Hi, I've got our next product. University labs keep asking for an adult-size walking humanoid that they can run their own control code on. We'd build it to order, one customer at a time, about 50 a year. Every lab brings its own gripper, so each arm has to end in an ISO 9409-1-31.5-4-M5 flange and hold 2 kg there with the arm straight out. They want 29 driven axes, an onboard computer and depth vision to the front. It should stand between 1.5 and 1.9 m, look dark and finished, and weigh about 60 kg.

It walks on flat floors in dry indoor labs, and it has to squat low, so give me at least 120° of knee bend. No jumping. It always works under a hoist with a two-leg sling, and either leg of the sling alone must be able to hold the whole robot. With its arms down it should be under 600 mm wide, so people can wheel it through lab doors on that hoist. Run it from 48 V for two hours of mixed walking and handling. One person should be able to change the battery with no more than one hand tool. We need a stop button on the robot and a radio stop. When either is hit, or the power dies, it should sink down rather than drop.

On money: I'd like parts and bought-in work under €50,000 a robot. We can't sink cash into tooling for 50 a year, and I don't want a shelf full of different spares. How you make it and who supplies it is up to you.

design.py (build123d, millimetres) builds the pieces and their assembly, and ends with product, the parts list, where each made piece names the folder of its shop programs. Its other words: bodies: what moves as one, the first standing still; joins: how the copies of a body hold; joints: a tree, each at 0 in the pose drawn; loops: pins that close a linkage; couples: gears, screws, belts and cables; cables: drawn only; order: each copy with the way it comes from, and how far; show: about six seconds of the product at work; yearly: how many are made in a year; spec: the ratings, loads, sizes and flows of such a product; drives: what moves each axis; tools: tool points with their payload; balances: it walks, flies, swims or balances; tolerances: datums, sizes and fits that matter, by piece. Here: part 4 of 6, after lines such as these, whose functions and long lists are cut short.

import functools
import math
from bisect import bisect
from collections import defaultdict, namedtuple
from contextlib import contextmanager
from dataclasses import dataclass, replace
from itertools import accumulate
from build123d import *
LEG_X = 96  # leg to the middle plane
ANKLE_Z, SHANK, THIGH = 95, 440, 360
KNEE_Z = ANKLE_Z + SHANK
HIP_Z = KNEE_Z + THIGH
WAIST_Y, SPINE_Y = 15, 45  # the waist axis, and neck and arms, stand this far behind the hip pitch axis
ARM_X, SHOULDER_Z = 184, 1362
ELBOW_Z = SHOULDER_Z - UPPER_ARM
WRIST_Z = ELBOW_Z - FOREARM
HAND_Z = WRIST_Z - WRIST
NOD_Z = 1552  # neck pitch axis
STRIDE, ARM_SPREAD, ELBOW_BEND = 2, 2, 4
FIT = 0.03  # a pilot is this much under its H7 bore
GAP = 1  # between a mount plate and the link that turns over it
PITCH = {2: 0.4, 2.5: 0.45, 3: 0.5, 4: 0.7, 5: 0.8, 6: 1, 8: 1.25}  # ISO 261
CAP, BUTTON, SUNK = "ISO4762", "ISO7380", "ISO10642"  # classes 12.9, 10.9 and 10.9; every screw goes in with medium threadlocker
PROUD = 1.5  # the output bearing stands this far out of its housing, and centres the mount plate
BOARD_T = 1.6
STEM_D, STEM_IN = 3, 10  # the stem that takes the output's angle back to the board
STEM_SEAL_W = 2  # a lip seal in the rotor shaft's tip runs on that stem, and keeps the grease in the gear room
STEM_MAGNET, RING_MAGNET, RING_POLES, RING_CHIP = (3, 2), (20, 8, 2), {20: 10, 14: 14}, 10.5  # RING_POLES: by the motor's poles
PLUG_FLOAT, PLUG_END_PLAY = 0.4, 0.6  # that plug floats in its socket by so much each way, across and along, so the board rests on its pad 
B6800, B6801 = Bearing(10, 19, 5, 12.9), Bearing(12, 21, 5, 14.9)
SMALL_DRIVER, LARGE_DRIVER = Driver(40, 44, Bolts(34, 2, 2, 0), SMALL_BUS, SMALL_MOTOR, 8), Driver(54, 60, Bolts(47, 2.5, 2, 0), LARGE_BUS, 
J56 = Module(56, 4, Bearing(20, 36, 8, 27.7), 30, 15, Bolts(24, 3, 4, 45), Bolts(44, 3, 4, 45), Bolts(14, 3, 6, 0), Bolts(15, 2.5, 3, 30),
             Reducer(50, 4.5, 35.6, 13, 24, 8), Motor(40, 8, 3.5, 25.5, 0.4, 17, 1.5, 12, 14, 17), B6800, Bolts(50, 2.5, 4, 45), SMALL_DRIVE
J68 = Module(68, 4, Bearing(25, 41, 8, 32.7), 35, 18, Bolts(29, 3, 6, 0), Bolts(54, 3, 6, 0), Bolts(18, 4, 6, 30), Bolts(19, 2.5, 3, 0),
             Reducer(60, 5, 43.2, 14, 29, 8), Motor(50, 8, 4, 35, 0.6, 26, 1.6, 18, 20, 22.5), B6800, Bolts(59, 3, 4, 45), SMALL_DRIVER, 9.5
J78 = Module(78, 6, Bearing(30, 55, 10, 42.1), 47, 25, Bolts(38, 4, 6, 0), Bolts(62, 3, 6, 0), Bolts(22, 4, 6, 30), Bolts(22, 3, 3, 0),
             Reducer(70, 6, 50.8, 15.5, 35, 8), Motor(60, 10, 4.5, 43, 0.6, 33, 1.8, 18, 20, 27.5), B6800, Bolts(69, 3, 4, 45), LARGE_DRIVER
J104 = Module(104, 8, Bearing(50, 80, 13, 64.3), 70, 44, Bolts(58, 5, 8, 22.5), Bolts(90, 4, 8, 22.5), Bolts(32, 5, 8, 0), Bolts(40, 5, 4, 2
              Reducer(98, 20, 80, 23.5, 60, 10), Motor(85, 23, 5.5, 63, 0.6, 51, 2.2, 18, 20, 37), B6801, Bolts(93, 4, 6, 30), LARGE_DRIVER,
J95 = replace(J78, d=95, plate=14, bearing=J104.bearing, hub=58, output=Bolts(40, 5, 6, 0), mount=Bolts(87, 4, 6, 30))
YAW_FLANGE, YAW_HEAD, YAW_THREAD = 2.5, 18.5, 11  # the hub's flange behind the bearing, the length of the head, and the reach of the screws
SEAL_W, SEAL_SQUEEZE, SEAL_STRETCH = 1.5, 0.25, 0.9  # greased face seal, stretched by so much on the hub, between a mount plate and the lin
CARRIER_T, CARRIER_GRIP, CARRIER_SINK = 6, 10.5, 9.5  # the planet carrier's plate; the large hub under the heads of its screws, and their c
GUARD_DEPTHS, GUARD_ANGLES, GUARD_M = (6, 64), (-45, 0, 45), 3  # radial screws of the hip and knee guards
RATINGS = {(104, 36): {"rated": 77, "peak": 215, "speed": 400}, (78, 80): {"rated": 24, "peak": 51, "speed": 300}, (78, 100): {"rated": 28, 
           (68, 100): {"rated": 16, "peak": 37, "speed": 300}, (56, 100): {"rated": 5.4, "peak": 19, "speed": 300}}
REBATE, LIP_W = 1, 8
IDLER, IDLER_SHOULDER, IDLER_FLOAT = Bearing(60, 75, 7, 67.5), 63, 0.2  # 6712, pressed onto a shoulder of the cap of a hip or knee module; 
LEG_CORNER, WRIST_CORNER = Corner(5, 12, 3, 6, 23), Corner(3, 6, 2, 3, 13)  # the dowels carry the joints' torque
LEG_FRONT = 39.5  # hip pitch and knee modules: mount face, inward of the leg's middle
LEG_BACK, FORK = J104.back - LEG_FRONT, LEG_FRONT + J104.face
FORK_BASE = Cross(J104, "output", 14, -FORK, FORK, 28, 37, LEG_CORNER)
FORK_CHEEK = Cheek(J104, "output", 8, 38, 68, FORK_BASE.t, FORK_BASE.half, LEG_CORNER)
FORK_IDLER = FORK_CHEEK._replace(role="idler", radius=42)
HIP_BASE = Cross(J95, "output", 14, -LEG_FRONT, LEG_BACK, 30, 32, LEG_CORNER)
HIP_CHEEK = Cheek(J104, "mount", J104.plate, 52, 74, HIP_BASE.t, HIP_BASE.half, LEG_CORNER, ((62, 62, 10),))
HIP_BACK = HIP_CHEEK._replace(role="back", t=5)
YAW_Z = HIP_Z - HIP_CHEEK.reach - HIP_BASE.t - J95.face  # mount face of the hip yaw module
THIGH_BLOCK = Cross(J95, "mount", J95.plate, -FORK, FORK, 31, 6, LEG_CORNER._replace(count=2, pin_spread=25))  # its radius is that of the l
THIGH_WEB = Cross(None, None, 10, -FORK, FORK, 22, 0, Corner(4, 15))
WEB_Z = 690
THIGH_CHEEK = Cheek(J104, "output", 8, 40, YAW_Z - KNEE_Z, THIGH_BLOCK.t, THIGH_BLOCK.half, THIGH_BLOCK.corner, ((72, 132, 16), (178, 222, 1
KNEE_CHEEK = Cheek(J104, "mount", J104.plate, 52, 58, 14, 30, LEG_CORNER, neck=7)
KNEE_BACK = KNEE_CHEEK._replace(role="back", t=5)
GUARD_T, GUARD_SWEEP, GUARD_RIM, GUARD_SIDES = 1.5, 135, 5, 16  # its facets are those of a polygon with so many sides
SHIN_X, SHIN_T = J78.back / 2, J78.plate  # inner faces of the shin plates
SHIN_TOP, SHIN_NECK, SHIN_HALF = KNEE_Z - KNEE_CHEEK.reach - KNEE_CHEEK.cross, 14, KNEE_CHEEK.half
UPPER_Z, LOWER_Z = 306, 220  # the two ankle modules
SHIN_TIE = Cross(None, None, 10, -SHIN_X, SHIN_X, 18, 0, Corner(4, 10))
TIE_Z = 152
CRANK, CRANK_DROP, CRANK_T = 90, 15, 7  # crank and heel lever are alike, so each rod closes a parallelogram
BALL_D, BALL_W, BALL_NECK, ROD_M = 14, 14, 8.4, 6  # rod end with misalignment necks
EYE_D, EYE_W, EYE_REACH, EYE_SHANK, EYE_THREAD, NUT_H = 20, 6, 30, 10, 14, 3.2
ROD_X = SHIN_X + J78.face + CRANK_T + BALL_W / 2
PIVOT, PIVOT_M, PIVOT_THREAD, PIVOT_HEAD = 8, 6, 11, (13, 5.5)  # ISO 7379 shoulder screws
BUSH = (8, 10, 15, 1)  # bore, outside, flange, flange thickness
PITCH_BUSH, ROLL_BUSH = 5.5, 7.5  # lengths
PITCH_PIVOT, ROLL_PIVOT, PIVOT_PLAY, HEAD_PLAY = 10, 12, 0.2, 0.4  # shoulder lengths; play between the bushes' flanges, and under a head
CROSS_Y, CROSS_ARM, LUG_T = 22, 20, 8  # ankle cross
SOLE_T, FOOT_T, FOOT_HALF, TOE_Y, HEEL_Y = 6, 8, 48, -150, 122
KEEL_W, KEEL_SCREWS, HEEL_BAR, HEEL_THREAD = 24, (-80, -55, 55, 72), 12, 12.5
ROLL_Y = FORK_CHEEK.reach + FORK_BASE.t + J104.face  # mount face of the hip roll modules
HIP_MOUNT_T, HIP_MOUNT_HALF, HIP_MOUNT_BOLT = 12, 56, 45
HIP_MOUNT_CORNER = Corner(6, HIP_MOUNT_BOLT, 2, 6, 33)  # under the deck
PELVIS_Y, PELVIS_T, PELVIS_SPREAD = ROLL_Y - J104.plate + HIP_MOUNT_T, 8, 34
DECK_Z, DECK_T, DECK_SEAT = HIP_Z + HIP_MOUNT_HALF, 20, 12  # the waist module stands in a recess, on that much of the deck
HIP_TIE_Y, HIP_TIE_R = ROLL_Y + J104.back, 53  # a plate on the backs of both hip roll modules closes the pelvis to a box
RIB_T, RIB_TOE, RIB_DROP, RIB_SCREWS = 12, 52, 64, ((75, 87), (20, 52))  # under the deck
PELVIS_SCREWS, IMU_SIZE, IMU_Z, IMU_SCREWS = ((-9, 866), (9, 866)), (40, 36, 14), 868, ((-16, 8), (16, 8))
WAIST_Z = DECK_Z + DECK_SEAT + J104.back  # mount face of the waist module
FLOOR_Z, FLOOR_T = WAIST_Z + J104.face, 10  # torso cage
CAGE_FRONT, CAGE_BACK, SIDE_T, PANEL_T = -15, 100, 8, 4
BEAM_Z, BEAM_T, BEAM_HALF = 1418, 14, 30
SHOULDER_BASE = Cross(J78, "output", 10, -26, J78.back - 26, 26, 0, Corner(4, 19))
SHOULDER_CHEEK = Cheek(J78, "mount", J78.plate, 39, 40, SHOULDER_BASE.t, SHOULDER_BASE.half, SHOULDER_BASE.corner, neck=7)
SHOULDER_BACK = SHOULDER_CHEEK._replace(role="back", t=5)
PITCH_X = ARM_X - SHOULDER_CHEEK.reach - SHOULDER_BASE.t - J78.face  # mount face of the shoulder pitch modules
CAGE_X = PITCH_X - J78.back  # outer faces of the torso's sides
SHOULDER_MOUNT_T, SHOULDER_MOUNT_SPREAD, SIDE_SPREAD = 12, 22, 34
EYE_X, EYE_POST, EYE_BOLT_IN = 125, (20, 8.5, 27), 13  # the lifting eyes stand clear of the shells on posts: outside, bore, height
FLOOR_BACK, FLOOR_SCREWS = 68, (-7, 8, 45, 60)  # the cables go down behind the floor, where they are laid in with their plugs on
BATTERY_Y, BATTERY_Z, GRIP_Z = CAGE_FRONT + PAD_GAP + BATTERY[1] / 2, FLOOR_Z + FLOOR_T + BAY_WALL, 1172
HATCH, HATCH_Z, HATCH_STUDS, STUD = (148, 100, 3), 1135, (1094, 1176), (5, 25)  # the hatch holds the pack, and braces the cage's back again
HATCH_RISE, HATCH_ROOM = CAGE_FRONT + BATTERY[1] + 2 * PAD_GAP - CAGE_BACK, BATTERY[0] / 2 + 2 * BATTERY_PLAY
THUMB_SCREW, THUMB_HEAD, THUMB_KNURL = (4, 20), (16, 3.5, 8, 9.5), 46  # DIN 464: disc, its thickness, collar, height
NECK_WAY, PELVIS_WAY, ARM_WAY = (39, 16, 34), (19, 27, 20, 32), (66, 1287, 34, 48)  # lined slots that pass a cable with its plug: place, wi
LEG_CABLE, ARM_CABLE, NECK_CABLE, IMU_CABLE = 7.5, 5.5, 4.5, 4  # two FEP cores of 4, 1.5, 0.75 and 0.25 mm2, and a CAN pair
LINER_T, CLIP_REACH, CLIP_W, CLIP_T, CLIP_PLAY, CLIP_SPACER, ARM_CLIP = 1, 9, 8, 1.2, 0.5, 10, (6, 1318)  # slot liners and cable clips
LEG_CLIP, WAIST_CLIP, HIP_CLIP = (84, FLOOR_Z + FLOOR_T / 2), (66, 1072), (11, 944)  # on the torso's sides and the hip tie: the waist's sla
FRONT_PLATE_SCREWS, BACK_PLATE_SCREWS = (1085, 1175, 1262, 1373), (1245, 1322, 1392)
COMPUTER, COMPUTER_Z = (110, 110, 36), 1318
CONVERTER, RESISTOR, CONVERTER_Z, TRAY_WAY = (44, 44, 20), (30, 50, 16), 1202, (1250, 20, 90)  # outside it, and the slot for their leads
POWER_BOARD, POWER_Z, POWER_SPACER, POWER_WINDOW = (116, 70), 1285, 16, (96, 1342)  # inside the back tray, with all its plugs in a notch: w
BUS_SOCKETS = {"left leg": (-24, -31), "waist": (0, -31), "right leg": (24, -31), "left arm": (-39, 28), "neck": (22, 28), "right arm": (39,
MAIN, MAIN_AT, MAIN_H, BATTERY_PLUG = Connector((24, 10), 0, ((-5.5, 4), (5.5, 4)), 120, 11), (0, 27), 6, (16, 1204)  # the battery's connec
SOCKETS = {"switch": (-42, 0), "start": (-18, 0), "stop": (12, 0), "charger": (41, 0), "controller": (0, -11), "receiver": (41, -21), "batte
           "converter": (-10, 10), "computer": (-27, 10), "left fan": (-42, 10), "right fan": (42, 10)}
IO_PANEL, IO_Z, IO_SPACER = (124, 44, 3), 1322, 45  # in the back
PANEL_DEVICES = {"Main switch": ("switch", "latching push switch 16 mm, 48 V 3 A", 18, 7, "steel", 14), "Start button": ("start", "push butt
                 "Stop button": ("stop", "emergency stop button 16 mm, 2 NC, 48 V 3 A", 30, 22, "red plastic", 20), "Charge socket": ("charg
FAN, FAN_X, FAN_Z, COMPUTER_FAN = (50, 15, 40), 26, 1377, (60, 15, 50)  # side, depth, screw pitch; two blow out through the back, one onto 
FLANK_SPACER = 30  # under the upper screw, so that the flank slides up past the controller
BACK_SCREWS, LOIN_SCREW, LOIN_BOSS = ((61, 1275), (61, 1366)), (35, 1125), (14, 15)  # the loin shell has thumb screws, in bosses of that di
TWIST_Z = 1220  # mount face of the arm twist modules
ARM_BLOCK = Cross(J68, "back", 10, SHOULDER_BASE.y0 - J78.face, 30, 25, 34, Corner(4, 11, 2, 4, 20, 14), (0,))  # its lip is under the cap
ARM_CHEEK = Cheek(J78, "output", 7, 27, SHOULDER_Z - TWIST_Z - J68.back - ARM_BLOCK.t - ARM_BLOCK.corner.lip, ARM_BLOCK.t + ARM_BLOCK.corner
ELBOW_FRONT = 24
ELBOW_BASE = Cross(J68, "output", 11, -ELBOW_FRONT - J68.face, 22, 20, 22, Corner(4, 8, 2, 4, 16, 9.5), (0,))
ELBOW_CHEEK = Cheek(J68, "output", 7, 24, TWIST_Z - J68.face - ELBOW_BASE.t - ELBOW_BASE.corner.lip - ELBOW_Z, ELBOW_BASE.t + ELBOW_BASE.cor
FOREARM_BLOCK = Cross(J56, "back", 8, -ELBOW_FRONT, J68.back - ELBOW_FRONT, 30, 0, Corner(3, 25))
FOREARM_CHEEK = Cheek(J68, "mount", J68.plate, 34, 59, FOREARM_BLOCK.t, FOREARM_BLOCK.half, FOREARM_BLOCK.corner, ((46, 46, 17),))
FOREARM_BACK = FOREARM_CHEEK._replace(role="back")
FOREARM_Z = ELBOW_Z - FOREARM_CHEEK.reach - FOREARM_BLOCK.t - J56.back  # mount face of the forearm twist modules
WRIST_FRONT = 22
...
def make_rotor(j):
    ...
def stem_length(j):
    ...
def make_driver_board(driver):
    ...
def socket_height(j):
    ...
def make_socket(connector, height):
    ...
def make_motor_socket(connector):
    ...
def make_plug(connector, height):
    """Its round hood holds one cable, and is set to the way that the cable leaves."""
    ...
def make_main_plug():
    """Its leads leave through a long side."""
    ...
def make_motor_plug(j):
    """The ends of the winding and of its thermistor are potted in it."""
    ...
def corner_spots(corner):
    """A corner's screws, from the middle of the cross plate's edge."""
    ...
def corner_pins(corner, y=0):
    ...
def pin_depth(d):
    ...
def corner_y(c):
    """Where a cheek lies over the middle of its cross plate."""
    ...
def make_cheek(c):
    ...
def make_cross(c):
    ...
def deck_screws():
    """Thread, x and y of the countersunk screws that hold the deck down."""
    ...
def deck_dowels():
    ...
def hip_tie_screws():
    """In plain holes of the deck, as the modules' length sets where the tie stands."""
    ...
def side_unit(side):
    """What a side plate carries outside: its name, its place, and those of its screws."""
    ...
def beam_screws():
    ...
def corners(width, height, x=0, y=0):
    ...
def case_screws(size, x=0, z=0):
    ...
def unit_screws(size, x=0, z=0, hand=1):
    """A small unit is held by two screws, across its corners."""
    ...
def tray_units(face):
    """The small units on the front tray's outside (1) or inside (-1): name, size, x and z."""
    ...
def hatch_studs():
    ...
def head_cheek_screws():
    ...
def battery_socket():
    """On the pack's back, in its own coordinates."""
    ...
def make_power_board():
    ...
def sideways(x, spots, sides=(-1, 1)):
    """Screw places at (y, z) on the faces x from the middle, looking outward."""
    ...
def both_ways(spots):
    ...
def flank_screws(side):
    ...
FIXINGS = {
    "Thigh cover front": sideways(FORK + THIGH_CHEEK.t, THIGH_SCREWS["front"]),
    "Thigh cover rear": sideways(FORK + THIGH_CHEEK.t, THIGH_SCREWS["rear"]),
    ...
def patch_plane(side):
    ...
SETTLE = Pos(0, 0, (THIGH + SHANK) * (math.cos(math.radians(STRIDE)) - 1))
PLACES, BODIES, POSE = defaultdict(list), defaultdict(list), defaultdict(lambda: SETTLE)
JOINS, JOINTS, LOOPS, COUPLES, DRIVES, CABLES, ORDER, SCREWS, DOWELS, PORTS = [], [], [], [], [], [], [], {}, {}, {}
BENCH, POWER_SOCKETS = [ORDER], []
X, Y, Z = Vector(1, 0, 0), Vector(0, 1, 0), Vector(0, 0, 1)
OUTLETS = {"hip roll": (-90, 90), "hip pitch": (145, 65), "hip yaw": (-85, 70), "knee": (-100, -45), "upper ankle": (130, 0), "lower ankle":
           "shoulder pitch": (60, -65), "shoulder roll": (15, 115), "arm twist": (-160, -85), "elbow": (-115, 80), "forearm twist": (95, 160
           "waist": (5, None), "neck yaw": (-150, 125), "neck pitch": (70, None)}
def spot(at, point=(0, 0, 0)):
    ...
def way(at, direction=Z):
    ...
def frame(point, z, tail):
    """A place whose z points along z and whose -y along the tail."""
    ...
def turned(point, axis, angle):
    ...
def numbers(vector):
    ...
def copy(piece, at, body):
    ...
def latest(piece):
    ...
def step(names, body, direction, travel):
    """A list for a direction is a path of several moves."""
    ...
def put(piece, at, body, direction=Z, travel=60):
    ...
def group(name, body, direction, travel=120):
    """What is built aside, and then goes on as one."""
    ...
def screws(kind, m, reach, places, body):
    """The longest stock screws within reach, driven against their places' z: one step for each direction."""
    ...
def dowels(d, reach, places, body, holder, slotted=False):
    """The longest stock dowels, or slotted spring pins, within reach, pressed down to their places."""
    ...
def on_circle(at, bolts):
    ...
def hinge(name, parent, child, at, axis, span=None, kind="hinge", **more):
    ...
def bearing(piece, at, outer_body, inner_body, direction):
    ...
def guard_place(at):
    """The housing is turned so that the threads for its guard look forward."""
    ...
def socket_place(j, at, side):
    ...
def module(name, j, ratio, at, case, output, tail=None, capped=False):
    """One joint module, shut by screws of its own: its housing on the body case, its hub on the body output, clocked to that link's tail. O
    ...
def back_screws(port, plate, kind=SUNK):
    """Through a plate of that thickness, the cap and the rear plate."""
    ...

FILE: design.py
def mount_screws(port):
    """Through the mount plate, the gear housing and the reducer's ring, or into the hip yaw's head; then the hub gets its seal and dowel."""
    j, front = port.j, way(port.at)
    screws(SUNK, j.mount.m, j.plate + (YAW_THREAD if j is J95 else j.ring_back + 7), on_circle(port.at * Pos(0, 0, j.plate), j.mount), port.case)
    JOINS.append([put(f"Face seal {j.d}", port.at * Pos(0, 0, j.plate), port.output, front, 15), latest("Hub ring") if j is J95 else port.hub, "press"])
    floor, length = (j.face - pin_depth(j.dowel), 2 * pin_depth(j.dowel)) if j is J95 else (PROUD + 0.5, 2 * j.plate)
    dowels(j.dowel, length, [port.hub_at * Pos(0, j.output.pcd / 2, floor)], port.output, port.hub)


def output_screws(port, plate):
    j = port.j
    screws(SUNK, j.output.m, plate + j.face - PROUD - 0.5, on_circle(port.hub_at * Pos(0, 0, j.face + plate), j.output), port.output)


def plug_place(port, side):
    return socket_place(port.core, port.core_at, side) * Pos(0, 0, socket_height(port.core))


def outlets(name):
    """A module's (socket, angle) for the cable that comes in, and for the one that goes on. Each takes the socket on its own side; a right limb mirrors the left."""
    hand = -1 if name.startswith("right") else 1
    come, go = OUTLETS[name.removeprefix("left ").removeprefix("right ")]
    side = hand if math.sin(math.radians(come)) >= math.sin(math.radians(go or 0)) else -hand
    return (side, hand * come), (-side, None if go is None else hand * go)


def plug(port):
    for side, angle in outlets(next(name for name, known in PORTS.items() if known is port)):
        piece = f"{'End' if angle is None else 'Bus'} plug {port.j.driver.d}"
        JOINS.append([put(piece, plug_place(port, side), port.case, -way(port.at), 6), port.sockets[side], "press"])


def gearing(name, axis, reversed_=False):
    """The rotor follows its joint through the reducer; a strain wave reducer turns the other way."""
    port = PORTS[name]
    hinge(f"{name} rotor", port.case, f"{name} rotor", spot(port.at), axis)
    COUPLES.append({"follows": f"{name} rotor", "drive": name, "ratio": port.ratio * (1 if port.j is J104 else -1) * (-1 if reversed_ else 1), "between": port.gears, "unit": True})


def driven(name, parent, child, at, axis, span, posed=0, **more):
    port = PORTS[name]
    hinge(name, parent, child, at, axis, [end - posed for end in span], **more)
    gearing(name, axis, port.case == child)
    DRIVES.append({"joint": name, "by": port.motor, **RATINGS[port.core.d, port.ratio], "brake": False})


# ---- Links on their modules
def corner_screws(corner, at, t, body, cross):
    """at: on a cheek's inner face, over the middle of the edge of the piece cross. The dowels go in first."""
    if corner.pin:
        dowels(corner.pin, pin_depth(corner.pin) + t - REBATE, [at * Pos(x, 0, REBATE - pin_depth(corner.pin)) for x, _ in corner_pins(corner)], body, latest(cross))
    screws(SUNK, corner.m, t - REBATE + 2.2 * corner.m, [at * Pos(x, up, t) for x, up in corner_spots(corner)], body)


def cheek_screws(c, at, body, cross):
    corner_screws(c.corner, at * Pos(0, corner_y(c), 0), c.t, body, cross)


def on_hub(piece, port, t):
    at = port.hub_at * Pos(0, 0, port.j.face)
    put(piece, at, port.output, way(at), 25)
    output_screws(port, t)
    return at


def on_face(piece, port, t):
    at = port.at * Pos(0, 0, port.j.plate - t)
    put(piece, at, port.case, way(at), 30)
    mount_screws(port)
    return at


def behind(at, depth):
    """The place of a plate that looks the other way, with its tail kept."""
    return at * Pos(0, 0, -depth) * Rot(0, 180, 0)


def on_back(piece, port, t, at=None):
    at = at or behind(port.at, port.j.back)
    put(piece, at, port.case, way(at), 30)
    back_screws(port, t, SUNK if port.j.rear.m >= 3 else BUTTON)
    return at


def idler(piece, port):
    """The second bearing of a hip or knee, on the module's cap, and the cheek that it carries."""
    at = behind(port.hub_at, LEG_FRONT + FORK)
    JOINS.append([bearing("Bearing 6712", at, port.output, port.case, way(at))[1], port.cap, "press"])
    put(piece, at, port.output, way(at), 25)
    return at


def guard(port):
    at = guard_place(port.at)
    put("Joint guard", at, port.case, way(at, X), 40)
    screws(BUTTON, GUARD_M, GUARD_T + 5, [at * hole for depth in GUARD_DEPTHS for hole in round_about(J104.d / 2 + GUARD_T, GUARD_ANGLES, -depth)], port.case)


def cover(piece, at, body, direction, thread, travel=120, fixings=None):
    name = put(piece, at, body, direction, travel)
    screws(BUTTON, COVER_M, COVER_SEAT + thread, [at * place * Pos(0, 0, COVER_SEAT) for place in fixings or FIXINGS[piece]], body)
    return name


Clip = namedtuple("Clip", "link d screw face toward spacer", defaults=(0,))  # of a pair, the left one; the cable runs down through it
CLIPS = {"thigh clip": Clip("thigh", LEG_CABLE, (LEG_X, -THIGH_WEB.half, WEB_Z), -Y, -X.rotate(Axis.Y, 35), CLIP_SPACER), "shin clip": Clip("shin", LEG_CABLE, (LEG_X, KNEE_CHEEK.half, SHIN_TOP - SHIN_NECK / 2), Y, X),
         "torso clip": Clip("torso", ARM_CABLE, (CAGE_X - SIDE_T, *ARM_CLIP), -X, Y), "leg clip": Clip("torso", LEG_CABLE, (CAGE_X - SIDE_T + REBATE, *LEG_CLIP), -X, Y),
         "hip clip": Clip("pelvis", LEG_CABLE, (HIP_CLIP[0], HIP_TIE_Y + PELVIS_T, HIP_CLIP[1]), Y, X),
         "waist clip": Clip("torso", LEG_CABLE, (SIDE_T - CAGE_X, *WAIST_CLIP), X, Y), "inertial unit clip": Clip("torso", IMU_CABLE, (CAGE_X, *WAIST_CLIP), X, Y)}


def clip_place(name, s=1):
    screw, face, toward = (Vector(s * x, y, z) for x, y, z in CLIPS[name][2:5])
    return facing(screw, face, toward) * Pos(0, 0, CLIPS[name].spacer)


def clip(name, s, body):
    at, spacer = clip_place(name, s), CLIPS[name].spacer
    if spacer:
        put(f"Spacer M3x{spacer}", at * Pos(0, 0, -spacer), body, way(at), 15)
    put(f"Cable clip {CLIPS[name].d}", at, body, way(at), 15)
    screws(BUTTON, COVER_M, spacer + 2 * CLIP_T + 6, [at * Pos(0, 0, 2 * CLIP_T)], body)


def liner(piece, at, body, plate):
    JOINS.append([put(piece, at, body, way(at), 20), plate, "glue"])


def pivot(length, at, body):
    put(f"Shoulder screw {PIVOT}x{length}", at * Pos(0, 0, HEAD_PLAY), body, way(at), length + PIVOT_THREAD + 2)


def bush(length, at, body, seat_name, direction):
    JOINS.append([put(f"Flanged bush {BUSH[0]}x{length}", at, body, direction, 15), seat_name, "press"])


SIDES = {"left": 1, "right": -1}
RODS = {"upper": (UPPER_Z, 1, "Long ankle rod"), "lower": (LOWER_Z, -1, "Short ankle rod")}  # module height, side of the shin (1 outward), rod
HEEL = Vector(0, CRANK, -CRANK_DROP)


def leg_point(s, z, outward=0, y=0):
    return Vector(s * (LEG_X + outward), y, z)


def pose_leg(side, s):
    swing = turned(leg_point(s, HIP_Z), X, s * STRIDE)

    def carried(z):
        return SETTLE * Pos(spot(swing, leg_point(s, z)) - leg_point(s, z))

    for link in ("hip", "thigh", "shin"):
        POSE[f"{side} {link}"] = SETTLE * swing
    POSE[f"{side} ankle"] = POSE[f"{side} foot"] = carried(ANKLE_Z)
    for level, (z, _, _) in RODS.items():
        POSE[f"{side} {level} crank"] = carried(z)
        POSE[f"{side} {level} rod"] = carried(z) * turned(leg_point(s, z) + HEEL, X, s * STRIDE)


def build_foot(side, s):
    ankle, foot, leg = f"{side} ankle", f"{side} foot", Pos(leg_point(s, 0))
    keel = put("Foot keel", leg * Plane.YZ.location, foot)
    JOINS.append([put("Heel bar", facing(leg_point(s, ANKLE_Z) + HEEL, X), foot, X, 70), keel, "press"])
    for look in (-Y, Y):
        bush(ROLL_BUSH, facing(leg_point(s, ANKLE_Z) + look * (CROSS_Y + BUSH[3]), look), foot, keel, [look * -12, Z * 30])
    plate_at = leg * Pos(0, 0, SOLE_T + FOOT_T) * Rot(0, 180, 0)
    plate = put("Foot plate", plate_at, foot, -Z, 20)
    screws(SUNK, 5, FOOT_T + 10, [plate_at * Pos(0, y, FOOT_T) for y in KEEL_SCREWS], foot)
    JOINS.append([put("Sole", leg, foot, -Z, 20), plate, "glue"])
    put("Ankle cross", leg * Pos(0, 0, ANKLE_Z), ankle, Z, 40)
    for look in (-Y, Y):
        pivot(ROLL_PIVOT, facing(leg_point(s, ANKLE_Z) + look * (CROSS_Y + BUSH[3] + LUG_T), look), ankle)
    cover("Shoe", leg, foot, Z, 6)


def build_rod(side, s, level):
    z, hand, rod_name = RODS[level]
    crank, rod_body, foot, out = f"{side} {level} crank", f"{side} {level} rod", f"{side} foot", X * s * hand
    top, heel = (leg_point(s, height, hand * ROD_X) + HEEL for height in (z, ANKLE_Z))
    ends = [(Pos(top), crank, CRANK_T), (Pos(heel) * Rot(180, 0, 0), foot, 11)]
    with group(rod_body, rod_body, out, 30):
        put(rod_name, Pos(heel), rod_body)
        for at, holder, _ in ends:
            put(f"Thin nut M{ROD_M}", at * Pos(0, 0, -EYE_REACH - NUT_H), rod_body, way(at), 20)
            step([copy("Rod end", at, rod_body), copy("Rod end ball", facing(spot(at), out), holder)], rod_body, way(at), 20)
    for at, holder, thread in ends:
        screws(CAP, ROD_M, BALL_W + thread, [facing(spot(at) + out * BALL_W / 2, out)], holder)
    hinge(rod_body, crank, rod_body, top, Z, {"tilt": [-20, 20], "lean": [-60, 60], "turn": [-10, 10]}, "ball")
    LOOPS.append({"between": [rod_body, foot], "at": numbers(spot(POSE[foot], heel)), "type": "ball"})


def build_shin(side, s):
    shin, out = f"{side} shin", X * s
    plates = {hand: frame(leg_point(s, 0, hand * SHIN_X), out * hand, -Z) for hand in (-1, 1)}

    def plate(piece, hand):
        with group(f"{side} {piece.lower()}", shin, out * hand, 40):
            name = put(piece, plates[hand], shin)
            bush(PITCH_BUSH, plates[hand] * Pos(0, ANKLE_Z, 0), shin, name, -out * hand)

    plate("Inner shin plate", -1)
    for level, (z, hand, _) in RODS.items():
        with group(f"{side} {level} ankle module", shin, out, 80):
            module(f"{side} {level} ankle", J78, 80, plates[hand] * Pos(0, z, 0), shin, f"{side} {level} crank", HEEL.normalized())
    put("Shin head", frame(leg_point(s, SHIN_TOP - SHIN_NECK), Z, -out), shin, out)
    put("Shin tie", frame(leg_point(s, TIE_Z - SHIN_TIE.t / 2), Z, -out), shin, out)
    plate("Outer shin plate", 1)
    for at in plates.values():
        corner_screws(LEG_CORNER, at * Pos(0, SHIN_TOP - SHIN_NECK / 2, 0), SHIN_T, shin, "Shin head")
        corner_screws(SHIN_TIE.corner, at * Pos(0, TIE_Z, 0), SHIN_T, shin, "Shin tie")
    for level in RODS:
        port = PORTS[f"{side} {level} ankle"]
        back_screws(port, SHIN_T)
        mount_screws(port)
        on_hub("Ankle crank", port, CRANK_T)
        plug(port)
    clip("shin clip", s, shin)
    with group(f"{side} foot", f"{side} foot", -Z, 60):
        build_foot(side, s)
    for at in plates.values():
        pivot(PITCH_PIVOT, at * Pos(0, ANKLE_Z, SHIN_T), f"{side} ankle")
    for level in RODS:
        build_rod(side, s, level)


def build_leg(side, s):
    fork, hip, thigh, shin, ankle, foot = (f"{side} {link}" for link in ("hip fork", "hip", "thigh", "shin", "ankle", "foot"))
    out, leg = X * s, Pos(leg_point(s, 0))
    build_shin(side, s)
    with group(f"{side} knee", shin, Z, 60):
        knee = module(f"{side} knee", J104, 36, frame(leg_point(s, KNEE_Z, -LEG_FRONT), -out, -Z), shin, thigh, Z)
        cheeks = [(KNEE_CHEEK, on_face("Knee cheek", knee, KNEE_CHEEK.t)), (KNEE_BACK, on_back("Knee back cheek", knee, KNEE_BACK.t))]
        guard(knee)
    for c, at in cheeks:
        cheek_screws(c, at, shin, "Shin head")
    plates = [on_hub("Inner thigh plate", knee, THIGH_CHEEK.t)]
    put("Thigh web", frame(leg_point(s, WEB_Z - THIGH_WEB.t / 2), Z, -out), thigh, out)
    plates.append(idler("Outer thigh plate", knee))
    for at in plates:
        corner_screws(THIGH_WEB.corner, at * Pos(0, KNEE_Z - WEB_Z, 0), THIGH_CHEEK.t, thigh, "Thigh web")
    plug(knee)
    clip("thigh clip", s, thigh)
    with group(f"{side} hip yaw", thigh, Z, 110):
        yaw = module(f"{side} hip yaw", J95, 80, frame(leg_point(s, YAW_Z), Z, -out), thigh, hip, capped=True)
        on_face("Thigh block", yaw, THIGH_BLOCK.t)
        on_hub("Hip base", yaw, HIP_BASE.t)
        plug(yaw)
    for at in plates:
        cheek_screws(THIGH_CHEEK, at, thigh, "Thigh block")
    with group(f"{side} hip pitch", hip, Z, 60):
        pitch = module(f"{side} hip pitch", J104, 36, frame(leg_point(s, HIP_Z, -LEG_FRONT), -out, -Z), hip, fork, Y)
        cheeks = [(HIP_CHEEK, on_face("Hip cheek", pitch, HIP_CHEEK.t)), (HIP_BACK, on_back("Hip back cheek", pitch, HIP_BACK.t))]
        guard(pitch)
    for c, at in cheeks:
        cheek_screws(c, at, hip, "Hip base")
    cheeks = [on_hub("Inner fork cheek", pitch, FORK_CHEEK.t), idler("Outer fork cheek", pitch)]
    plug(pitch)
    with group(f"{side} hip roll", fork, Y, 60):
        roll = module(f"{side} hip roll", J104, 36, frame(leg_point(s, HIP_Z, y=ROLL_Y), -Y, -Z), "pelvis", fork, -out)
        on_face("Hip mount", roll, HIP_MOUNT_T)
        on_hub("Fork base", roll, FORK_BASE.t)
    for at in cheeks:
        cheek_screws(FORK_CHEEK, at, fork, "Fork base")
    cover("Shin cover", leg, shin, -Y, SHIN_T)
    cover("Thigh cover front", leg, thigh, -Y, THIGH_CHEEK.t)
    cover("Thigh cover rear", leg, thigh, Y, THIGH_CHEEK.t)

    stride, other_side = -s * STRIDE, "right" if s > 0 else "left"
    driven(f"{side} hip roll", "pelvis", fork, leg_point(s, HIP_Z), -Y * s, (-10, 30), after={f"{side} shoulder roll": 30, f"{other_side} hip roll": 15, f"{other_side} shoulder roll": 20})
    driven(f"{side} hip pitch", fork, hip, leg_point(s, HIP_Z), -X, (-30, 110), stride)  # further back, the thigh meets the hip roll module
    driven(f"{side} hip yaw", hip, thigh, leg_point(s, YAW_Z), Z * s, (-45, 45), after={f"{side} hip roll": 10})
    driven(f"{side} knee", thigh, shin, leg_point(s, KNEE_Z), X, (0, 135))
    hinge(f"{side} ankle pitch", shin, ankle, leg_point(s, ANKLE_Z), X, [-40 - stride, 45 - stride])
    hinge(f"{side} ankle roll", ankle, foot, leg_point(s, ANKLE_Z), -Y * s, [-20, 20])
    for level, (z, _, _) in RODS.items():
        hinge(f"{side} {level} ankle", shin, f"{side} {level} crank", leg_point(s, z), X)
        gearing(f"{side} {level} ankle", X)
    for level, (axis, other), lever in zip(RODS, (("pitch", "roll"), ("roll", "pitch")), (1, ROD_X / CRANK)):  # both motors work on each axis, through its lever; one is named for each
        rating = RATINGS[J78.d, 80]
        DRIVES.append({"joint": f"{side} ankle {axis}", "by": PORTS[f"{side} {level} ankle"].motor, "with": f"{side} ankle {other}", "rated": round(2 * lever * rating["rated"]),
                       "peak": round(2 * lever * rating["peak"]), "speed": rating["speed"], "brake": False})


def build_pelvis():
    with group("waist module", "pelvis", Z):
        waist = module("waist", J104, 36, frame((0, WAIST_Y, WAIST_Z), Z, Y), "pelvis", "torso", -Y)
    on_back("Pelvis deck", waist, DECK_SEAT, Pos(0, WAIST_Y, 0) * under(DECK_Z + DECK_T))
    plug(waist)
    back = frame((0, PELVIS_Y, HIP_Z), Y, -Z)
    put("Pelvis rib", Pos(0, 0, DECK_Z) * Plane.YZ.location, "pelvis", -Z)
    plate = put("Pelvis back", back, "pelvis", Y)
    liner("Pelvis slot liner", back * Pos(*PELVIS_WAY[:2], 0) * Rot(0, 0, 90), "pelvis", plate)
    screws(SUNK, 5, PELVIS_T + 10, [back * Pos(0, HIP_MOUNT_HALF - down, PELVIS_T) for down in RIB_SCREWS[1]], "pelvis")
    imu = back * Pos(0, IMU_Z - HIP_Z, PELVIS_T)
    put("Inertial unit", imu, "pelvis", Y, 20)
    screws(CAP, 3, 3 + PELVIS_T, [imu * Pos(x, y, 3) for x, y in IMU_SCREWS], "pelvis")
    cover("Pelvis cover", Pos(), "pelvis", -Y, PELVIS_T)
    for side, s in SIDES.items():
        pose_leg(side, s)
        with group(f"{side} leg", "pelvis", X * s, 200):
            build_leg(side, s)
    pin = HIP_MOUNT_CORNER.pin
    for k, s in enumerate(SIDES.values(), 1):
        dowels(pin, pin_depth(pin) + DECK_T, [Pos(x, y, DECK_Z - pin_depth(pin)) for x, y in deck_dowels() if x * s > 0], "pelvis", f"Hip mount-{k}")
    screws(SUNK, 6, PELVIS_T + HIP_MOUNT_T, [back * Pos(s * (LEG_X - HIP_MOUNT_BOLT), -HIP_MOUNT_BOLT, PELVIS_T) for s in SIDES.values()], "pelvis")
    for size in (6, 5):
        screws(SUNK, size, DECK_T + 2 * size + 1, [Pos(x, y, DECK_Z + DECK_T) for m, x, y in deck_screws() if m == size], "pelvis")
    on_face("Waist collar", waist, J104.plate)
    put("Hip tie", tie := frame((0, HIP_TIE_Y, HIP_Z), Y, -Z), "pelvis", Y, 30)
    for side in SIDES:
        back_screws(PORTS[f"{side} hip roll"], PELVIS_T)
    screws(BUTTON, 5, DECK_T + 10, [Pos(x, y, DECK_Z + DECK_T) for x, y in hip_tie_screws()], "pelvis")
    for side, s in SIDES.items():
        plug(PORTS[f"{side} hip roll"])
        clip("hip clip", s, "pelvis")
        cover("Hip roll guard", tie * Pos(-s * LEG_X, 0, PELVIS_T), "pelvis", Y, PELVIS_T, 30)
    driven("waist", "pelvis", "torso", spot(waist.at), Z, (-60, 60), after={f"{side} shoulder roll": 15 for side in SIDES})


def arm_point(s, z, outward=0, y=0):
    return Vector(s * (ARM_X + outward), SPINE_Y + y, z)


def build_shoulder(side, s):
    shoulder, upper = f"{side} shoulder", f"{side} upper arm"
    POSE[upper] = POSE[f"{side} elbow fork"] = SETTLE * turned(arm_point(s, SHOULDER_Z), -Y * s, ARM_SPREAD)
    for link in ("forearm", "wrist fork", "wrist", "hand"):
        POSE[f"{side} {link}"] = POSE[upper] * turned(arm_point(s, ELBOW_Z), -X, ELBOW_BEND)
    with group(f"{side} shoulder roll", shoulder, X * s, 60):
        roll = module(f"{side} shoulder roll", J78, 100, frame(arm_point(s, SHOULDER_Z, y=SHOULDER_BASE.y0), -Y, -X * s), shoulder, upper, -Z)
        cheeks = [(SHOULDER_CHEEK, on_face("Shoulder cheek", roll, SHOULDER_CHEEK.t)), (SHOULDER_BACK, on_back("Shoulder back cheek", roll, SHOULDER_BACK.t))]
        plug(roll)
        hood_at = frame(spot(roll.at), -Y, -Z) * Rot(0, 0, 0 if s > 0 else 180 - sum(HOOD_SWEEP))
        JOINS.append([put("Shoulder hood", hood_at, shoulder, way(hood_at * Rot(0, 0, sum(HOOD_SWEEP) / 2), X), 40), roll.housing, "glue"])
    for c, at in cheeks:
        cheek_screws(c, at, shoulder, "Shoulder base")

def build_arm(side, s):
    shoulder, upper, elbow, forearm, twist, wrist, hand = (f"{side} {link}" for link in ("shoulder", "upper arm", "elbow fork", "forearm", "wrist fork", "wrist", "hand"))
    out, arm = X * s, Pos(arm_point(s, 0))
    cheek = PORTS[f"{side} shoulder roll"].hub_at * Pos(0, 0, J78.face)
    put("Upper arm cheek", cheek, upper)
    with group(f"{side} arm twist", upper, Y, 90):
        port = module(f"{side} arm twist", J68, 100, frame(arm_point(s, TWIST_Z), -Z, -Y), upper, elbow, out)
        on_face("Arm collar", port, J68.plate)
        on_back("Upper arm block", port, ARM_BLOCK.t)
        on_hub("Elbow base", port, ELBOW_BASE.t)
        plug(port)
    cheek_screws(ARM_CHEEK, cheek, upper, "Upper arm block")
    with group(f"{side} forearm", elbow, out, 90):
        bend = module(f"{side} elbow", J68, 100, frame(arm_point(s, ELBOW_Z, ELBOW_FRONT), out, -Z), forearm, elbow, Z)
        cheeks = [(FOREARM_CHEEK, on_face("Forearm cheek", bend, FOREARM_CHEEK.t)), (FOREARM_BACK, on_back("Forearm back cheek", bend, FOREARM_BACK.t))]
        with group(f"{side} forearm twist", forearm, -Z, 40):
            port = module(f"{side} forearm twist", J56, 100, frame(arm_point(s, FOREARM_Z), -Z, -Y), forearm, twist, out)
            on_face("Forearm collar", port, J56.plate)
            on_back("Forearm block", port, FOREARM_BLOCK.t, frame(arm_point(s, FOREARM_Z + J56.back), Z, out))
            on_hub("Wrist base", port, WRIST_BASE.t)
            plug(port)
        for c, at in cheeks:
            cheek_screws(c, at, forearm, "Forearm block")
        wrist_cheek = frame(arm_point(s, WRIST_Z, WRIST_FRONT + J56.face), out, Z)
        put("Wrist cheek", wrist_cheek, twist, out, 20)
        cheek_screws(WRIST_CHEEK, wrist_cheek, twist, "Wrist base")
        cover("Forearm cover", arm, forearm, -Z, 5.5)
        cheek = on_hub("Elbow cheek", bend, ELBOW_CHEEK.t)
    cheek_screws(ELBOW_CHEEK, cheek, elbow, "Elbow base")
    plug(bend)
    with group(f"{side} wrist", twist, [out * -7, Z * -70]):
        pitch = module(f"{side} wrist pitch", J56, 100, frame(arm_point(s, WRIST_Z, WRIST_FRONT), out, -Z), wrist, twist, Z, capped=True)
        mounts = [on_face("Wrist mount", pitch, WRIST_MOUNT.t)]
        plug(pitch)
        put("Wrist block", Pos(arm_point(s, WRIST_Z - WRIST_MOUNT.reach - WRIST_MOUNT.cross)) * Rot(0, 0, 0 if s > 0 else -90), wrist, -Z, 20)
        cheek_screws(WRIST_MOUNT, mounts[0], wrist, "Wrist block")
        with group(f"{side} wrist roll", wrist, -Y, 90):
            port = module(f"{side} wrist roll", J56, 100, frame(arm_point(s, HAND_Z, y=-WRIST_FRONT), -Y, Z), wrist, hand, -Z, capped=True)
            mounts.append(on_face("Wrist mount", port, WRIST_MOUNT.t))
            hand_cheek = on_hub("Wrist cheek", port, WRIST_CHEEK.t)
            put("Hand flange", frame(arm_point(s, HAND_Z - WRIST_CHEEK.reach), -Z, -Y), hand, -Z, 20)
            cheek_screws(WRIST_CHEEK, hand_cheek, hand, "Hand flange")
            plug(port)
        cheek_screws(WRIST_MOUNT, mounts[1], wrist, "Wrist block")
        cover("Cuff", arm, hand, -Z, WRIST_CHEEK.t, 60)
    output_screws(pitch, WRIST_CHEEK.t)

    clear = {f"{side} shoulder roll": 10}  # the hand hangs close to the hip
    driven(f"{side} shoulder pitch", "torso", shoulder, arm_point(s, SHOULDER_Z), -X, (-60, 170))
    driven(f"{side} shoulder roll", shoulder, upper, arm_point(s, SHOULDER_Z), -Y * s, (-10, 130), ARM_SPREAD, after={f"{side} elbow": 90, f"{side} shoulder pitch": 60})
    driven(f"{side} arm twist", upper, elbow, arm_point(s, TWIST_Z), Z * s, (-90, 90), after=clear)
    driven(f"{side} elbow", elbow, forearm, arm_point(s, ELBOW_Z), -X, (0, 130), ELBOW_BEND)
    driven(f"{side} forearm twist", forearm, twist, arm_point(s, FOREARM_Z), Z * s, (-90, 90), after=clear)
    driven(f"{side} wrist pitch", twist, wrist, arm_point(s, WRIST_Z), -X, (-45, 45), after=clear)
    driven(f"{side} wrist roll", wrist, hand, arm_point(s, HAND_Z), -Y * s, (-45, 45), after=clear)


FRONT_TRAY, BACK_TRAY = frame((0, CAGE_FRONT, 0), -Y, -Z), frame((0, CAGE_BACK, 0), Y, -Z)
POWER_AT, PANEL_AT = BACK_TRAY * Pos(0, POWER_Z, -POWER_SPACER - BOARD_T), BACK_TRAY * Pos(0, IO_Z, PANEL_T + IO_SPACER)
COMPUTER_AT, BATTERY_AT = FRONT_TRAY * Pos(0, COMPUTER_Z, PANEL_T), Pos(0, BATTERY_Y, BATTERY_Z)


@contextmanager
def on_standoffs(at, size, spacer, t):
    step([copy(f"Standoff M3x{spacer}", at * Pos(u, v, -spacer), "torso") for u, v in case_screws(size)], "torso", way(at), 10)
    yield
    screws(BUTTON, 3, t + 5, [at * Pos(u, v, t) for u, v in case_screws(size)], "torso")


def build_front_tray():
    plate = put("Front tray", FRONT_TRAY, "torso")
    liner("Tray slot liner", FRONT_TRAY * Pos(0, TRAY_WAY[0], 0), "torso", plate)
    faces = {1: Pos(0, 0, PANEL_T), -1: Rot(0, 180, 0)}
    for face, base in faces.items():
        for piece, size, x, z in tray_units(face):
            put(piece, FRONT_TRAY * Pos(x, z, 0) * base, "torso", -Y * face, 20)
            screws(SUNK, 4, PANEL_T + 6, [FRONT_TRAY * Pos(u, v, 0) * faces[-face] for u, v in unit_screws(size, x, z)], "torso")
    put("Computer", COMPUTER_AT, "torso", -Y, 20)
    screws(BUTTON, 4, PANEL_T + 6, [FRONT_TRAY * Pos(u, v, 0) * under(0) for u, v in case_screws(COMPUTER, 0, COMPUTER_Z)], "torso")
    put("Computer fan", COMPUTER_AT * Pos(0, 0, COMPUTER[2]), "torso", -Y, 20)
    screws(BUTTON, 3, COMPUTER_FAN[1] + 6, [COMPUTER_AT * Pos(u, v, COMPUTER[2] + COMPUTER_FAN[1]) for u, v in corners(COMPUTER_FAN[2], COMPUTER_FAN[2])], "torso")
    liner("Battery pad", FRONT_TRAY * Pos(0, HATCH_Z, 0) * faces[-1], "torso", plate)
    cover("Battery bay", FRONT_TRAY * faces[-1], "torso", Y, PANEL_T + 1.5, 20)


def power_sockets():
    """Socket, plug, place and height of the main and the bus connectors on the power board."""
    return [("Main socket", "Main plug", POWER_AT * Pos(*MAIN_AT, BOARD_T), MAIN_H),
            *[(f"Bus socket {J78.d}", f"Bus plug {LARGE_DRIVER.d}", POWER_AT * Pos(x, y, BOARD_T), socket_height(J78)) for x, y in BUS_SOCKETS.values()]]


def build_back_tray():
    put("Back tray", BACK_TRAY, "torso")
    for s in SIDES.values():
        put("Fan", BACK_TRAY * Pos(s * FAN_X, FAN_Z, PANEL_T), "torso", Y, 20)
        screws(BUTTON, 3, FAN[1] + PANEL_T + 1, [BACK_TRAY * Pos(u, v, PANEL_T + FAN[1]) for u, v in corners(FAN[2], FAN[2], s * FAN_X, FAN_Z)[::3]], "torso")
    with on_standoffs(behind(POWER_AT, -BOARD_T), POWER_BOARD, POWER_SPACER, BOARD_T), group("power board", "torso", -Y, 30):
        board = put("Power board", POWER_AT, "torso")
        POWER_SOCKETS.extend(put(socket, at, "torso", Y, 15) for socket, _, at, _ in power_sockets())
    JOINS.extend([socket, board, "solder"] for socket in POWER_SOCKETS)


def connect_power():
    """With both trays on, the plugs go in from behind, through the back tray's notch. The switch panel follows."""
    for socket, (_, piece, at, height) in zip(POWER_SOCKETS, power_sockets()):
        JOINS.append([put(piece, at * Pos(0, 0, height), "torso", Y, 30), socket, "press"])
    with on_standoffs(PANEL_AT, IO_PANEL, IO_SPACER, IO_PANEL[2]), group("switch panel", "torso", Y, 40):
        put("Switch panel", PANEL_AT, "torso")
        for piece, (socket, *_) in PANEL_DEVICES.items():
            put(piece, PANEL_AT * Pos(SOCKETS[socket][0], 0, IO_PANEL[2]), "torso", Y, 40)
            put("Panel nut M16", PANEL_AT * Pos(SOCKETS[socket][0], 0, 0) * under(0), "torso", -Y, 40)


def fit_battery():
    """The pack goes into the finished torso, as at every change. With the door off, its plug is pulled without a tool"""
    hatch_at, studs = BACK_TRAY * Pos(0, HATCH_Z, 0), [BACK_TRAY * Pos(x, z, 0) for x, z in hatch_studs()]
    step([copy("Hatch stud", at * Pos(0, 0, STUD[1] - 2.2 * STUD[0]), "torso") for at in studs], "torso", Y, 15)
    pack = put("Battery", BATTERY_AT, "torso", Y, 180)
    with group("battery hatch", "torso", Y, 60):
        hatch = put("Battery hatch", hatch_at, "torso")
        for x, z in both_ways([LOIN_SCREW]):
            JOINS.append([put("Clinch nut M4", BACK_TRAY * Pos(x, z, 0) * under(HATCH_RISE), "torso", -Y, 10), hatch, "press"])
        liner("Battery pad", hatch_at * under(HATCH_RISE), "torso", hatch)
    step([copy("Flange nut M5", at * Pos(0, 0, HATCH[2]), "torso") for at in studs], "torso", Y, 15)
    JOINS.append([put("Battery plug", BATTERY_AT * battery_socket(), "torso", Y, 20), pack, "press"])
    put("Loin shell", Pos(), "torso", Y, 150)
    step([copy("Thumb screw", at * Pos(0, 0, LOIN_BOSS[1]), "torso") for at in FIXINGS["Loin shell"]], "torso", Y, THUMB_SCREW[1] + 2)


def build_torso():
    on_hub("Torso floor", PORTS["waist"], FLOOR_T)
    for side, s in SIDES.items():
        out = X * s
        with group(f"{side} torso side", "torso", out, 60):
            port = module(f"{side} shoulder pitch", J78, 100, frame((s * PITCH_X, SPINE_Y, SHOULDER_Z), out, -Z), "torso", f"{side} shoulder", -Y)
            on_face("Shoulder mount", port, SHOULDER_MOUNT_T)
            on_back(f"{side.title()} torso side", port, SIDE_T)
            liner("Arm slot liner", facing((s * CAGE_X, *ARM_WAY[:2]), -out, Z), "torso", f"{side.title()} torso side-1")
            for name, hand in (("torso clip", s), ("leg clip", s), ("inertial unit clip" if s > 0 else "waist clip", 1)):
                clip(name, hand, "torso")
            unit, at, heads = side_unit(s)
            put(unit, at, "torso", out, 20)
            screws(SUNK, 4, SIDE_T + 6, heads, "torso")
            put(f"Standoff M3x{FLANK_SPACER}", flank_screws(s)[1] * Pos(0, 0, -FLANK_SPACER), "torso", out, 10)
            on_hub("Shoulder base", port, SHOULDER_BASE.t)
            plug(port)
        screws(SUNK, 4, SIDE_T - REBATE + 9, sideways(CAGE_X, [(y, FLOOR_Z + FLOOR_T / 2) for y in FLOOR_SCREWS], [s]), "torso")
    with group("shoulder beam", "torso", Z, 90):
        yaw = module("neck yaw", J56, 100, Pos(0, SPINE_Y, NECK_Z), "torso", "neck", X, capped=True)
        on_face("Shoulder beam", yaw, BEAM_T)
        for y in (-NECK_WAY[0], NECK_WAY[0]):
            liner("Neck slot liner", Pos(0, SPINE_Y + y, BEAM_Z), "torso", "Shoulder beam-1")
        on_hub("Neck base", yaw, NECK_BASE.t)
        plug(yaw)
    for size in (4, 5):
        screws(SUNK, size, BEAM_T + 2 * size + 1, [Pos(x, SPINE_Y + y, BEAM_Z + BEAM_T) for m, x, y in beam_screws() if m == size], "torso")
    for piece, height in (("Eye post", 0), ("Eye bolt", EYE_POST[2])):
        step([copy(piece, Pos(s * EYE_X, SPINE_Y, BEAM_Z + BEAM_T + height), "torso") for s in SIDES.values()], "torso", Z, 45)
    for name, build, at, heights in (("front tray", build_front_tray, FRONT_TRAY, FRONT_PLATE_SCREWS), ("back tray", build_back_tray, BACK_TRAY, BACK_PLATE_SCREWS)):
        with group(name, "torso", way(at)):
            build()
        screws(BUTTON, 4, PANEL_T + 8, [at * Pos(s * (CAGE_X - SIDE_T / 2), z, PANEL_T) for s in SIDES.values() for z in heights], "torso")
    connect_power()
    with group("neck pitch", "neck", Z, 30):
        nod = module("neck pitch", J56, 100, frame((WRIST_FRONT, SPINE_Y, NOD_Z), X, -Z), "neck", "head", Z)
        cheeks = [(NECK_CHEEK, on_face("Neck cheek", nod, NECK_CHEEK.t)), (NECK_BACK, on_back("Neck back cheek", nod, NECK_BACK.t))]
        plug(nod)
        on_hub("Head cheek", nod, HEAD_CHEEK_T)
    for c, at in cheeks:
        cheek_screws(c, at, "neck", "Neck base")
    for side, s in SIDES.items():
        build_shoulder(side, s)
    cover("Neck collar", Pos(), "torso", Z, 8, 200)
    with group("chest", "torso", -Y, 200):
        chest = put("Chest plate", Pos(), "torso")
        for side, s in SIDES.items():
            JOINS.append([put(f"{side.title()} chest patch", Pos(), "torso", patch_plane(s).z_dir, 20), chest, "glue"])
    screws(BUTTON, COVER_M, COVER_SEAT + 6, [at * Pos(0, 0, COVER_SEAT) for at in FIXINGS["Chest plate"]], "torso")
    cover("Belly plate", Pos(), "torso", -Y, 6)
    for side, s in SIDES.items():
        cover(f"{side.title()} flank", Pos(), "torso", [Vector(12 * s, 0, -85), X * s * 80], 6)
    cover("Back shell", Pos(), "torso", Y, PANEL_T, 150)
    driven("neck yaw", "torso", "neck", spot(yaw.at), Z, (-60, 60))
    driven("neck pitch", "neck", "head", Vector(0, SPINE_Y, NOD_Z), X, (-30, 30))


def build_head():
    with group("face", "head", -Y, 150):
        put("Head plate", Pos(0, 0, HEAD_Z), "head")
        put("Depth camera", Pos(0, CAMERA_Y, HEAD_Z + HEAD_T), "head", Z, 20)
        screws(CAP, 3, HEAD_T + 4.5, [Pos(s * CAMERA_SCREWS, CAMERA_Y + CAMERA[2] / 2, 0) * under(HEAD_Z) for s in SIDES.values()], "head")
        cover("Visor", Pos(), "head", -Y, HEAD_T)
    screws(SUNK, 4, HEAD_T + 8, [Pos(x, y, HEAD_Z + HEAD_T) for x, y in head_cheek_screws()], "head")
    cover("Helmet front", Pos(), "head", -Y, 6)
    cover("Helmet rear", Pos(), "head", Y, 6)


def build_robot():
    build_pelvis()
    build_torso()
    for side, s in SIDES.items():
        with group(f"{side} arm", "torso", [Y * -10, X * s * 100]):
            build_arm(side, s)
        output_screws(PORTS[f"{side} shoulder roll"], ARM_CHEEK.t)
        cover(f"{side.title()} shoulder cap", Pos(arm_point(s, 0)), f"{side} upper arm", X * s, ARM_CHEEK.t, 100, FIXINGS["Shoulder cap"])
    build_head()
    fit_battery()


build_robot()


# ---- What each piece is, and what it is made of
PIECES, SHAPES = {}, {}
ALLOY, HARD_ALLOY, STEEL, NYLON = "aluminium 6061-T6", "aluminium 7075-T6", "alloy steel 42CrMo4", "PA12"
ANODISED, GREY, SLATE, BLACK = "#1b1c1e aluminium", "#3b4044 paint", "#262c31 paint", "#121315 paint"  # the anodising is dyed black


def made(name, maker, *sizes, material=ALLOY, finish=ANODISED):
    SHAPES[name] = functools.partial(maker, *sizes)
    PIECES[name] = {"folder": name.lower().replace(" ", "_"), "material": material, "finish": finish}


def bought(name, article, maker, *sizes, **more):
    SHAPES[name] = functools.partial(maker, *sizes)
    PIECES[name] = {"bought": article, **more}


def threads(m, depth, places, male=False, pitch=None):
    return [{"male": male, "d": m, "pitch": pitch or PITCH[m], "from": numbers(spot(at)), "to": numbers(spot(at, (0, 0, -depth)))} for at in places]


def in_base(spots):
    return [Pos(x, y, 0) * under(0) for x, y in spots]


@functools.cache
def shape(name):
    return SHAPES[name]()


GRAMS = {J56: (60, 22, 24, 16, 29, 15, 19), J68: (83, 33, 29, 21, 45, 22, 33), J78: (138, 54, 71, 49, 64, 33, 46), J104: (461, 191, 157, 113, 340, 330, 14)}
for j, (stator, rotor, outer, inner, *gears) in GRAMS.items():
    made(f"Motor housing {j.d}", make_motor_housing, j)
    made(f"Gear housing {j.d}", make_gear_housing, j)
    made(f"Rear plate {j.d}", make_rear_plate, j)
    made(f"Cap {j.d}", make_cap, j)
    made(f"Rotor shaft {j.d}", make_rotor_shaft, j, material=HARD_ALLOY, finish="aluminium")
    made(f"Output hub {j.d}", make_hub, j, material=STEEL, finish="blackened steel")
    motor = f"frameless torque motor {j.motor.d} x {j.motor.stack}, 48 V, with keyways, thermistor and keyed plug"
    bought(f"Stator {j.d}", motor, make_stator, j, finish="copper", material="steel", grams=stator)
    bought(f"Rotor {j.d}", motor, make_rotor, j, finish="steel", material="steel", grams=rotor)
    bought(f"Motor plug {j.d}", motor, make_motor_plug, j, finish="black plastic", material="PA6")
    roller = f"crossed roller bearing {j.bearing.bore} x {j.bearing.d} x {j.bearing.width}, sealed"
    bought(f"Crossed roller bearing {j.bearing.bore} outer ring", roller, make_roller_outer, j.bearing, finish="steel", material="steel", grams=outer)
    bought(f"Crossed roller bearing {j.bearing.bore} inner ring", roller, make_roller_inner, j.bearing, finish="steel", material="steel", grams=inner)
    for ratio in (ratio for size, ratio in RATINGS if size == j.d):
        kind = "two-stage planetary gearbox set" if j is J104 else "strain wave reducer set, short cup,"
        parts = {"ring gear": make_reducer_ring, "carrier": make_carrier, "sun": make_sun} if j is J104 else {"circular spline": make_reducer_ring, "flexspline": make_flexspline, "wave generator": make_wave_generator}
        for (part, maker), grams in zip(parts.items(), gears):
            tapped = {"threads": threads(j.boss.m, CARRIER_T, on_circle(Pos(0, 0, -j.seat), j.boss))} if part == "carrier" else {}
            bought(f"Reducer {j.d}-{ratio} {part}", f"{kind} {j.reducer.d} mm, {ratio}:1", maker, j, finish="steel", material="steel", grams=grams, **tapped)
    bought(f"Encoder stem {j.d}", f"ground stainless pin {STEM_D} x {stem_length(j):g}", make_disc, STEM_D - FIT, stem_length(j), finish="steel", material="stainless steel 304")
    bought(f"Bus socket {j.d}", f"keyed board socket, 2 x {j.driver.bus.amps} A + 2 signal, {socket_height(j):g} high", make_socket, j.driver.bus, socket_height(j), finish="black plastic", material="PA6")
made(f"Gear housing {J95.d}", make_yaw_housing)
made(f"Output hub {J95.d}", make_yaw_hub, material=HARD_ALLOY)
made("Hub ring", make_hub_ring, material=HARD_ALLOY)
for j in (*GRAMS, J95):
    bought(f"Face seal {j.d}", f"NBR face seal ring {j.hub} x {j.hub + 2 * SEAL_W:g}", make_disc, j.hub + 2 * SEAL_W, GAP + SEAL_SQUEEZE, j.hub - SEAL_STRETCH, finish="black rubber", material="rubber NBR")
for name, (d, length, slotted) in DOWELS.items():
    if slotted:
        bought(name, f"slotted spring pin ISO 8752 {d} x {length}, heavy duty", make_spring_pin, d, length, finish="oiled spring steel", material="spring steel")
    else:
        bought(name, f"ISO2338 {d}x{length}", make_dowel, d, length)
for m, length in sorted({(j.driver.screws.m, j.spacer) for j in GRAMS} | {(COVER_M, CLIP_SPACER)}):
    bought(f"Spacer M{m}x{length}", f"round spacer for M{m}, {2 * m:g} x {length}", make_disc, 2 * m, length, m + 0.2, finish="brass", material="brass C360")
for number, b in ((6800, B6800), (6801, B6801), (6712, IDLER)):
    article = {"finish": "steel", "material": "steel"} if b is IDLER else {}
    bought(f"Bearing {number} outer ring", "thin section bearing 6712-2RS" if article else f"BEARING {number}", make_bearing_outer, b, **article)
    bought(f"Bearing {number} inner ring", "thin section bearing 6712-2RS" if article else f"BEARING {number}", make_bearing_inner, b, **article)
for part, maker in (("outer", make_flanged_outer), ("inner", make_bearing_inner)):
    bought(f"Bearing F6800 {part} ring", "flanged ball bearing F6800-2RS", maker, B6800, finish="steel", material="steel")
made("Bearing retainer", make_bearing_retainer, material=HARD_ALLOY, finish="aluminium")
for d in (J78.stem_seal, J104.stem_seal):
    bought(f"Stem seal {d}", f"rotary lip seal {STEM_D} x {d} x {STEM_SEAL_W}, PTFE, spring energised", make_stem_seal, d, finish="black plastic", material="PTFE")
for number, b in ((6800, B6800), (6801, B6801)):
    bought(f"Wave washer {number}", f"bearing preload wave washer for a bore of {b.d}, 0.15 thick, 20 N", make_wave_washer, b, finish="steel", material="spring steel", flexible=True)
for poles in RING_POLES.values():
    bought(f"Encoder ring magnet {poles}", "NdFeB encoder ring magnet {} x {} x {}, {} poles on its face".format(*RING_MAGNET, poles), make_disc, RING_MAGNET[0], RING_MAGNET[2], RING_MAGNET[1], finish="steel", material="steel")
bought("Encoder magnet", "NdFeB disc magnet {} x {}, diametrically magnetised".format(*STEM_MAGNET), make_dowel, *STEM_MAGNET, finish="steel", material="steel")
PLASTIC = {"finish": "black plastic", "material": "PA6"}
for driver in (SMALL_DRIVER, LARGE_DRIVER):
    made(f"Driver board {driver.d}", make_driver_board, driver, material="FR4", finish="green plastic")
    made(f"Lid {driver.d}", make_lid, driver, material="aluminium 5052-H32")
    made(f"Board pad {driver.d}", make_board_pad, driver, material="silicone", finish="grey rubber")  # glass-backed thermal sheet, 4 kV
    bought(f"Motor socket {driver.d}", f"keyed blind-mate board socket, floats {PLUG_FLOAT} across and {PLUG_END_PLAY} along, 3 x {driver.motor.amps} A + 2 signal", make_motor_socket, driver.motor, **PLASTIC)
    bought(f"Bus plug {driver.d}", f"keyed, latching angle plug with strain relief and a turning outlet, 2 x {driver.bus.amps} A + 2 signal", make_plug, driver.bus, driver.bus.hood, **PLASTIC)
    bought(f"End plug {driver.d}", f"keyed, latching end plug with a 120 ohm CAN terminator, for the {driver.bus.amps} A socket", make_plug, driver.bus, driver.bus.hood / 2, **PLASTIC)
bought("Main socket", f"keyed board socket, 2 x 60 A, {MAIN.amps} A peak", make_socket, MAIN, MAIN_H, **PLASTIC)
bought("Main plug", f"keyed, latching angle plug, 2 x 60 A, {MAIN.amps} A peak", make_main_plug, **PLASTIC)
bought("Battery plug", f"keyed, latching angle plug, 2 x 60 A, {MAIN.amps} A peak, + 2 x 10 A", make_main_plug, **PLASTIC)
made("Power board", make_power_board, material="FR4", finish="green plastic")
for name, (kind, m, length) in SCREWS.items():
    bought(name, f"{kind} M{m}x{length}", make_screw, kind, m, length, finish="steel")

for name, c in {"Inner fork cheek": FORK_CHEEK, "Outer fork cheek": FORK_IDLER, "Hip cheek": HIP_CHEEK, "Hip back cheek": HIP_BACK, "Knee cheek": KNEE_CHEEK, "Knee back cheek": KNEE_BACK,
                "Shoulder cheek": SHOULDER_CHEEK, "Shoulder back cheek": SHOULDER_BACK, "Upper arm cheek": ARM_CHEEK, "Elbow cheek": ELBOW_CHEEK, "Forearm cheek": FOREARM_CHEEK,
                "Forearm back cheek": FOREARM_BACK, "Wrist cheek": WRIST_CHEEK, "Wrist mount": WRIST_MOUNT, "Neck cheek": NECK_CHEEK, "Neck back cheek": NECK_BACK}.items():
    made(name, make_cheek, c, material=HARD_ALLOY)
for name, c in {"Fork base": FORK_BASE, "Hip base": HIP_BASE, "Thigh block": THIGH_BLOCK, "Shoulder base": SHOULDER_BASE, "Upper arm block": ARM_BLOCK,
                "Elbow base": ELBOW_BASE, "Forearm block": FOREARM_BLOCK, "Wrist base": WRIST_BASE, "Neck base": NECK_BASE}.items():
    made(name, make_cross, c, material=HARD_ALLOY)
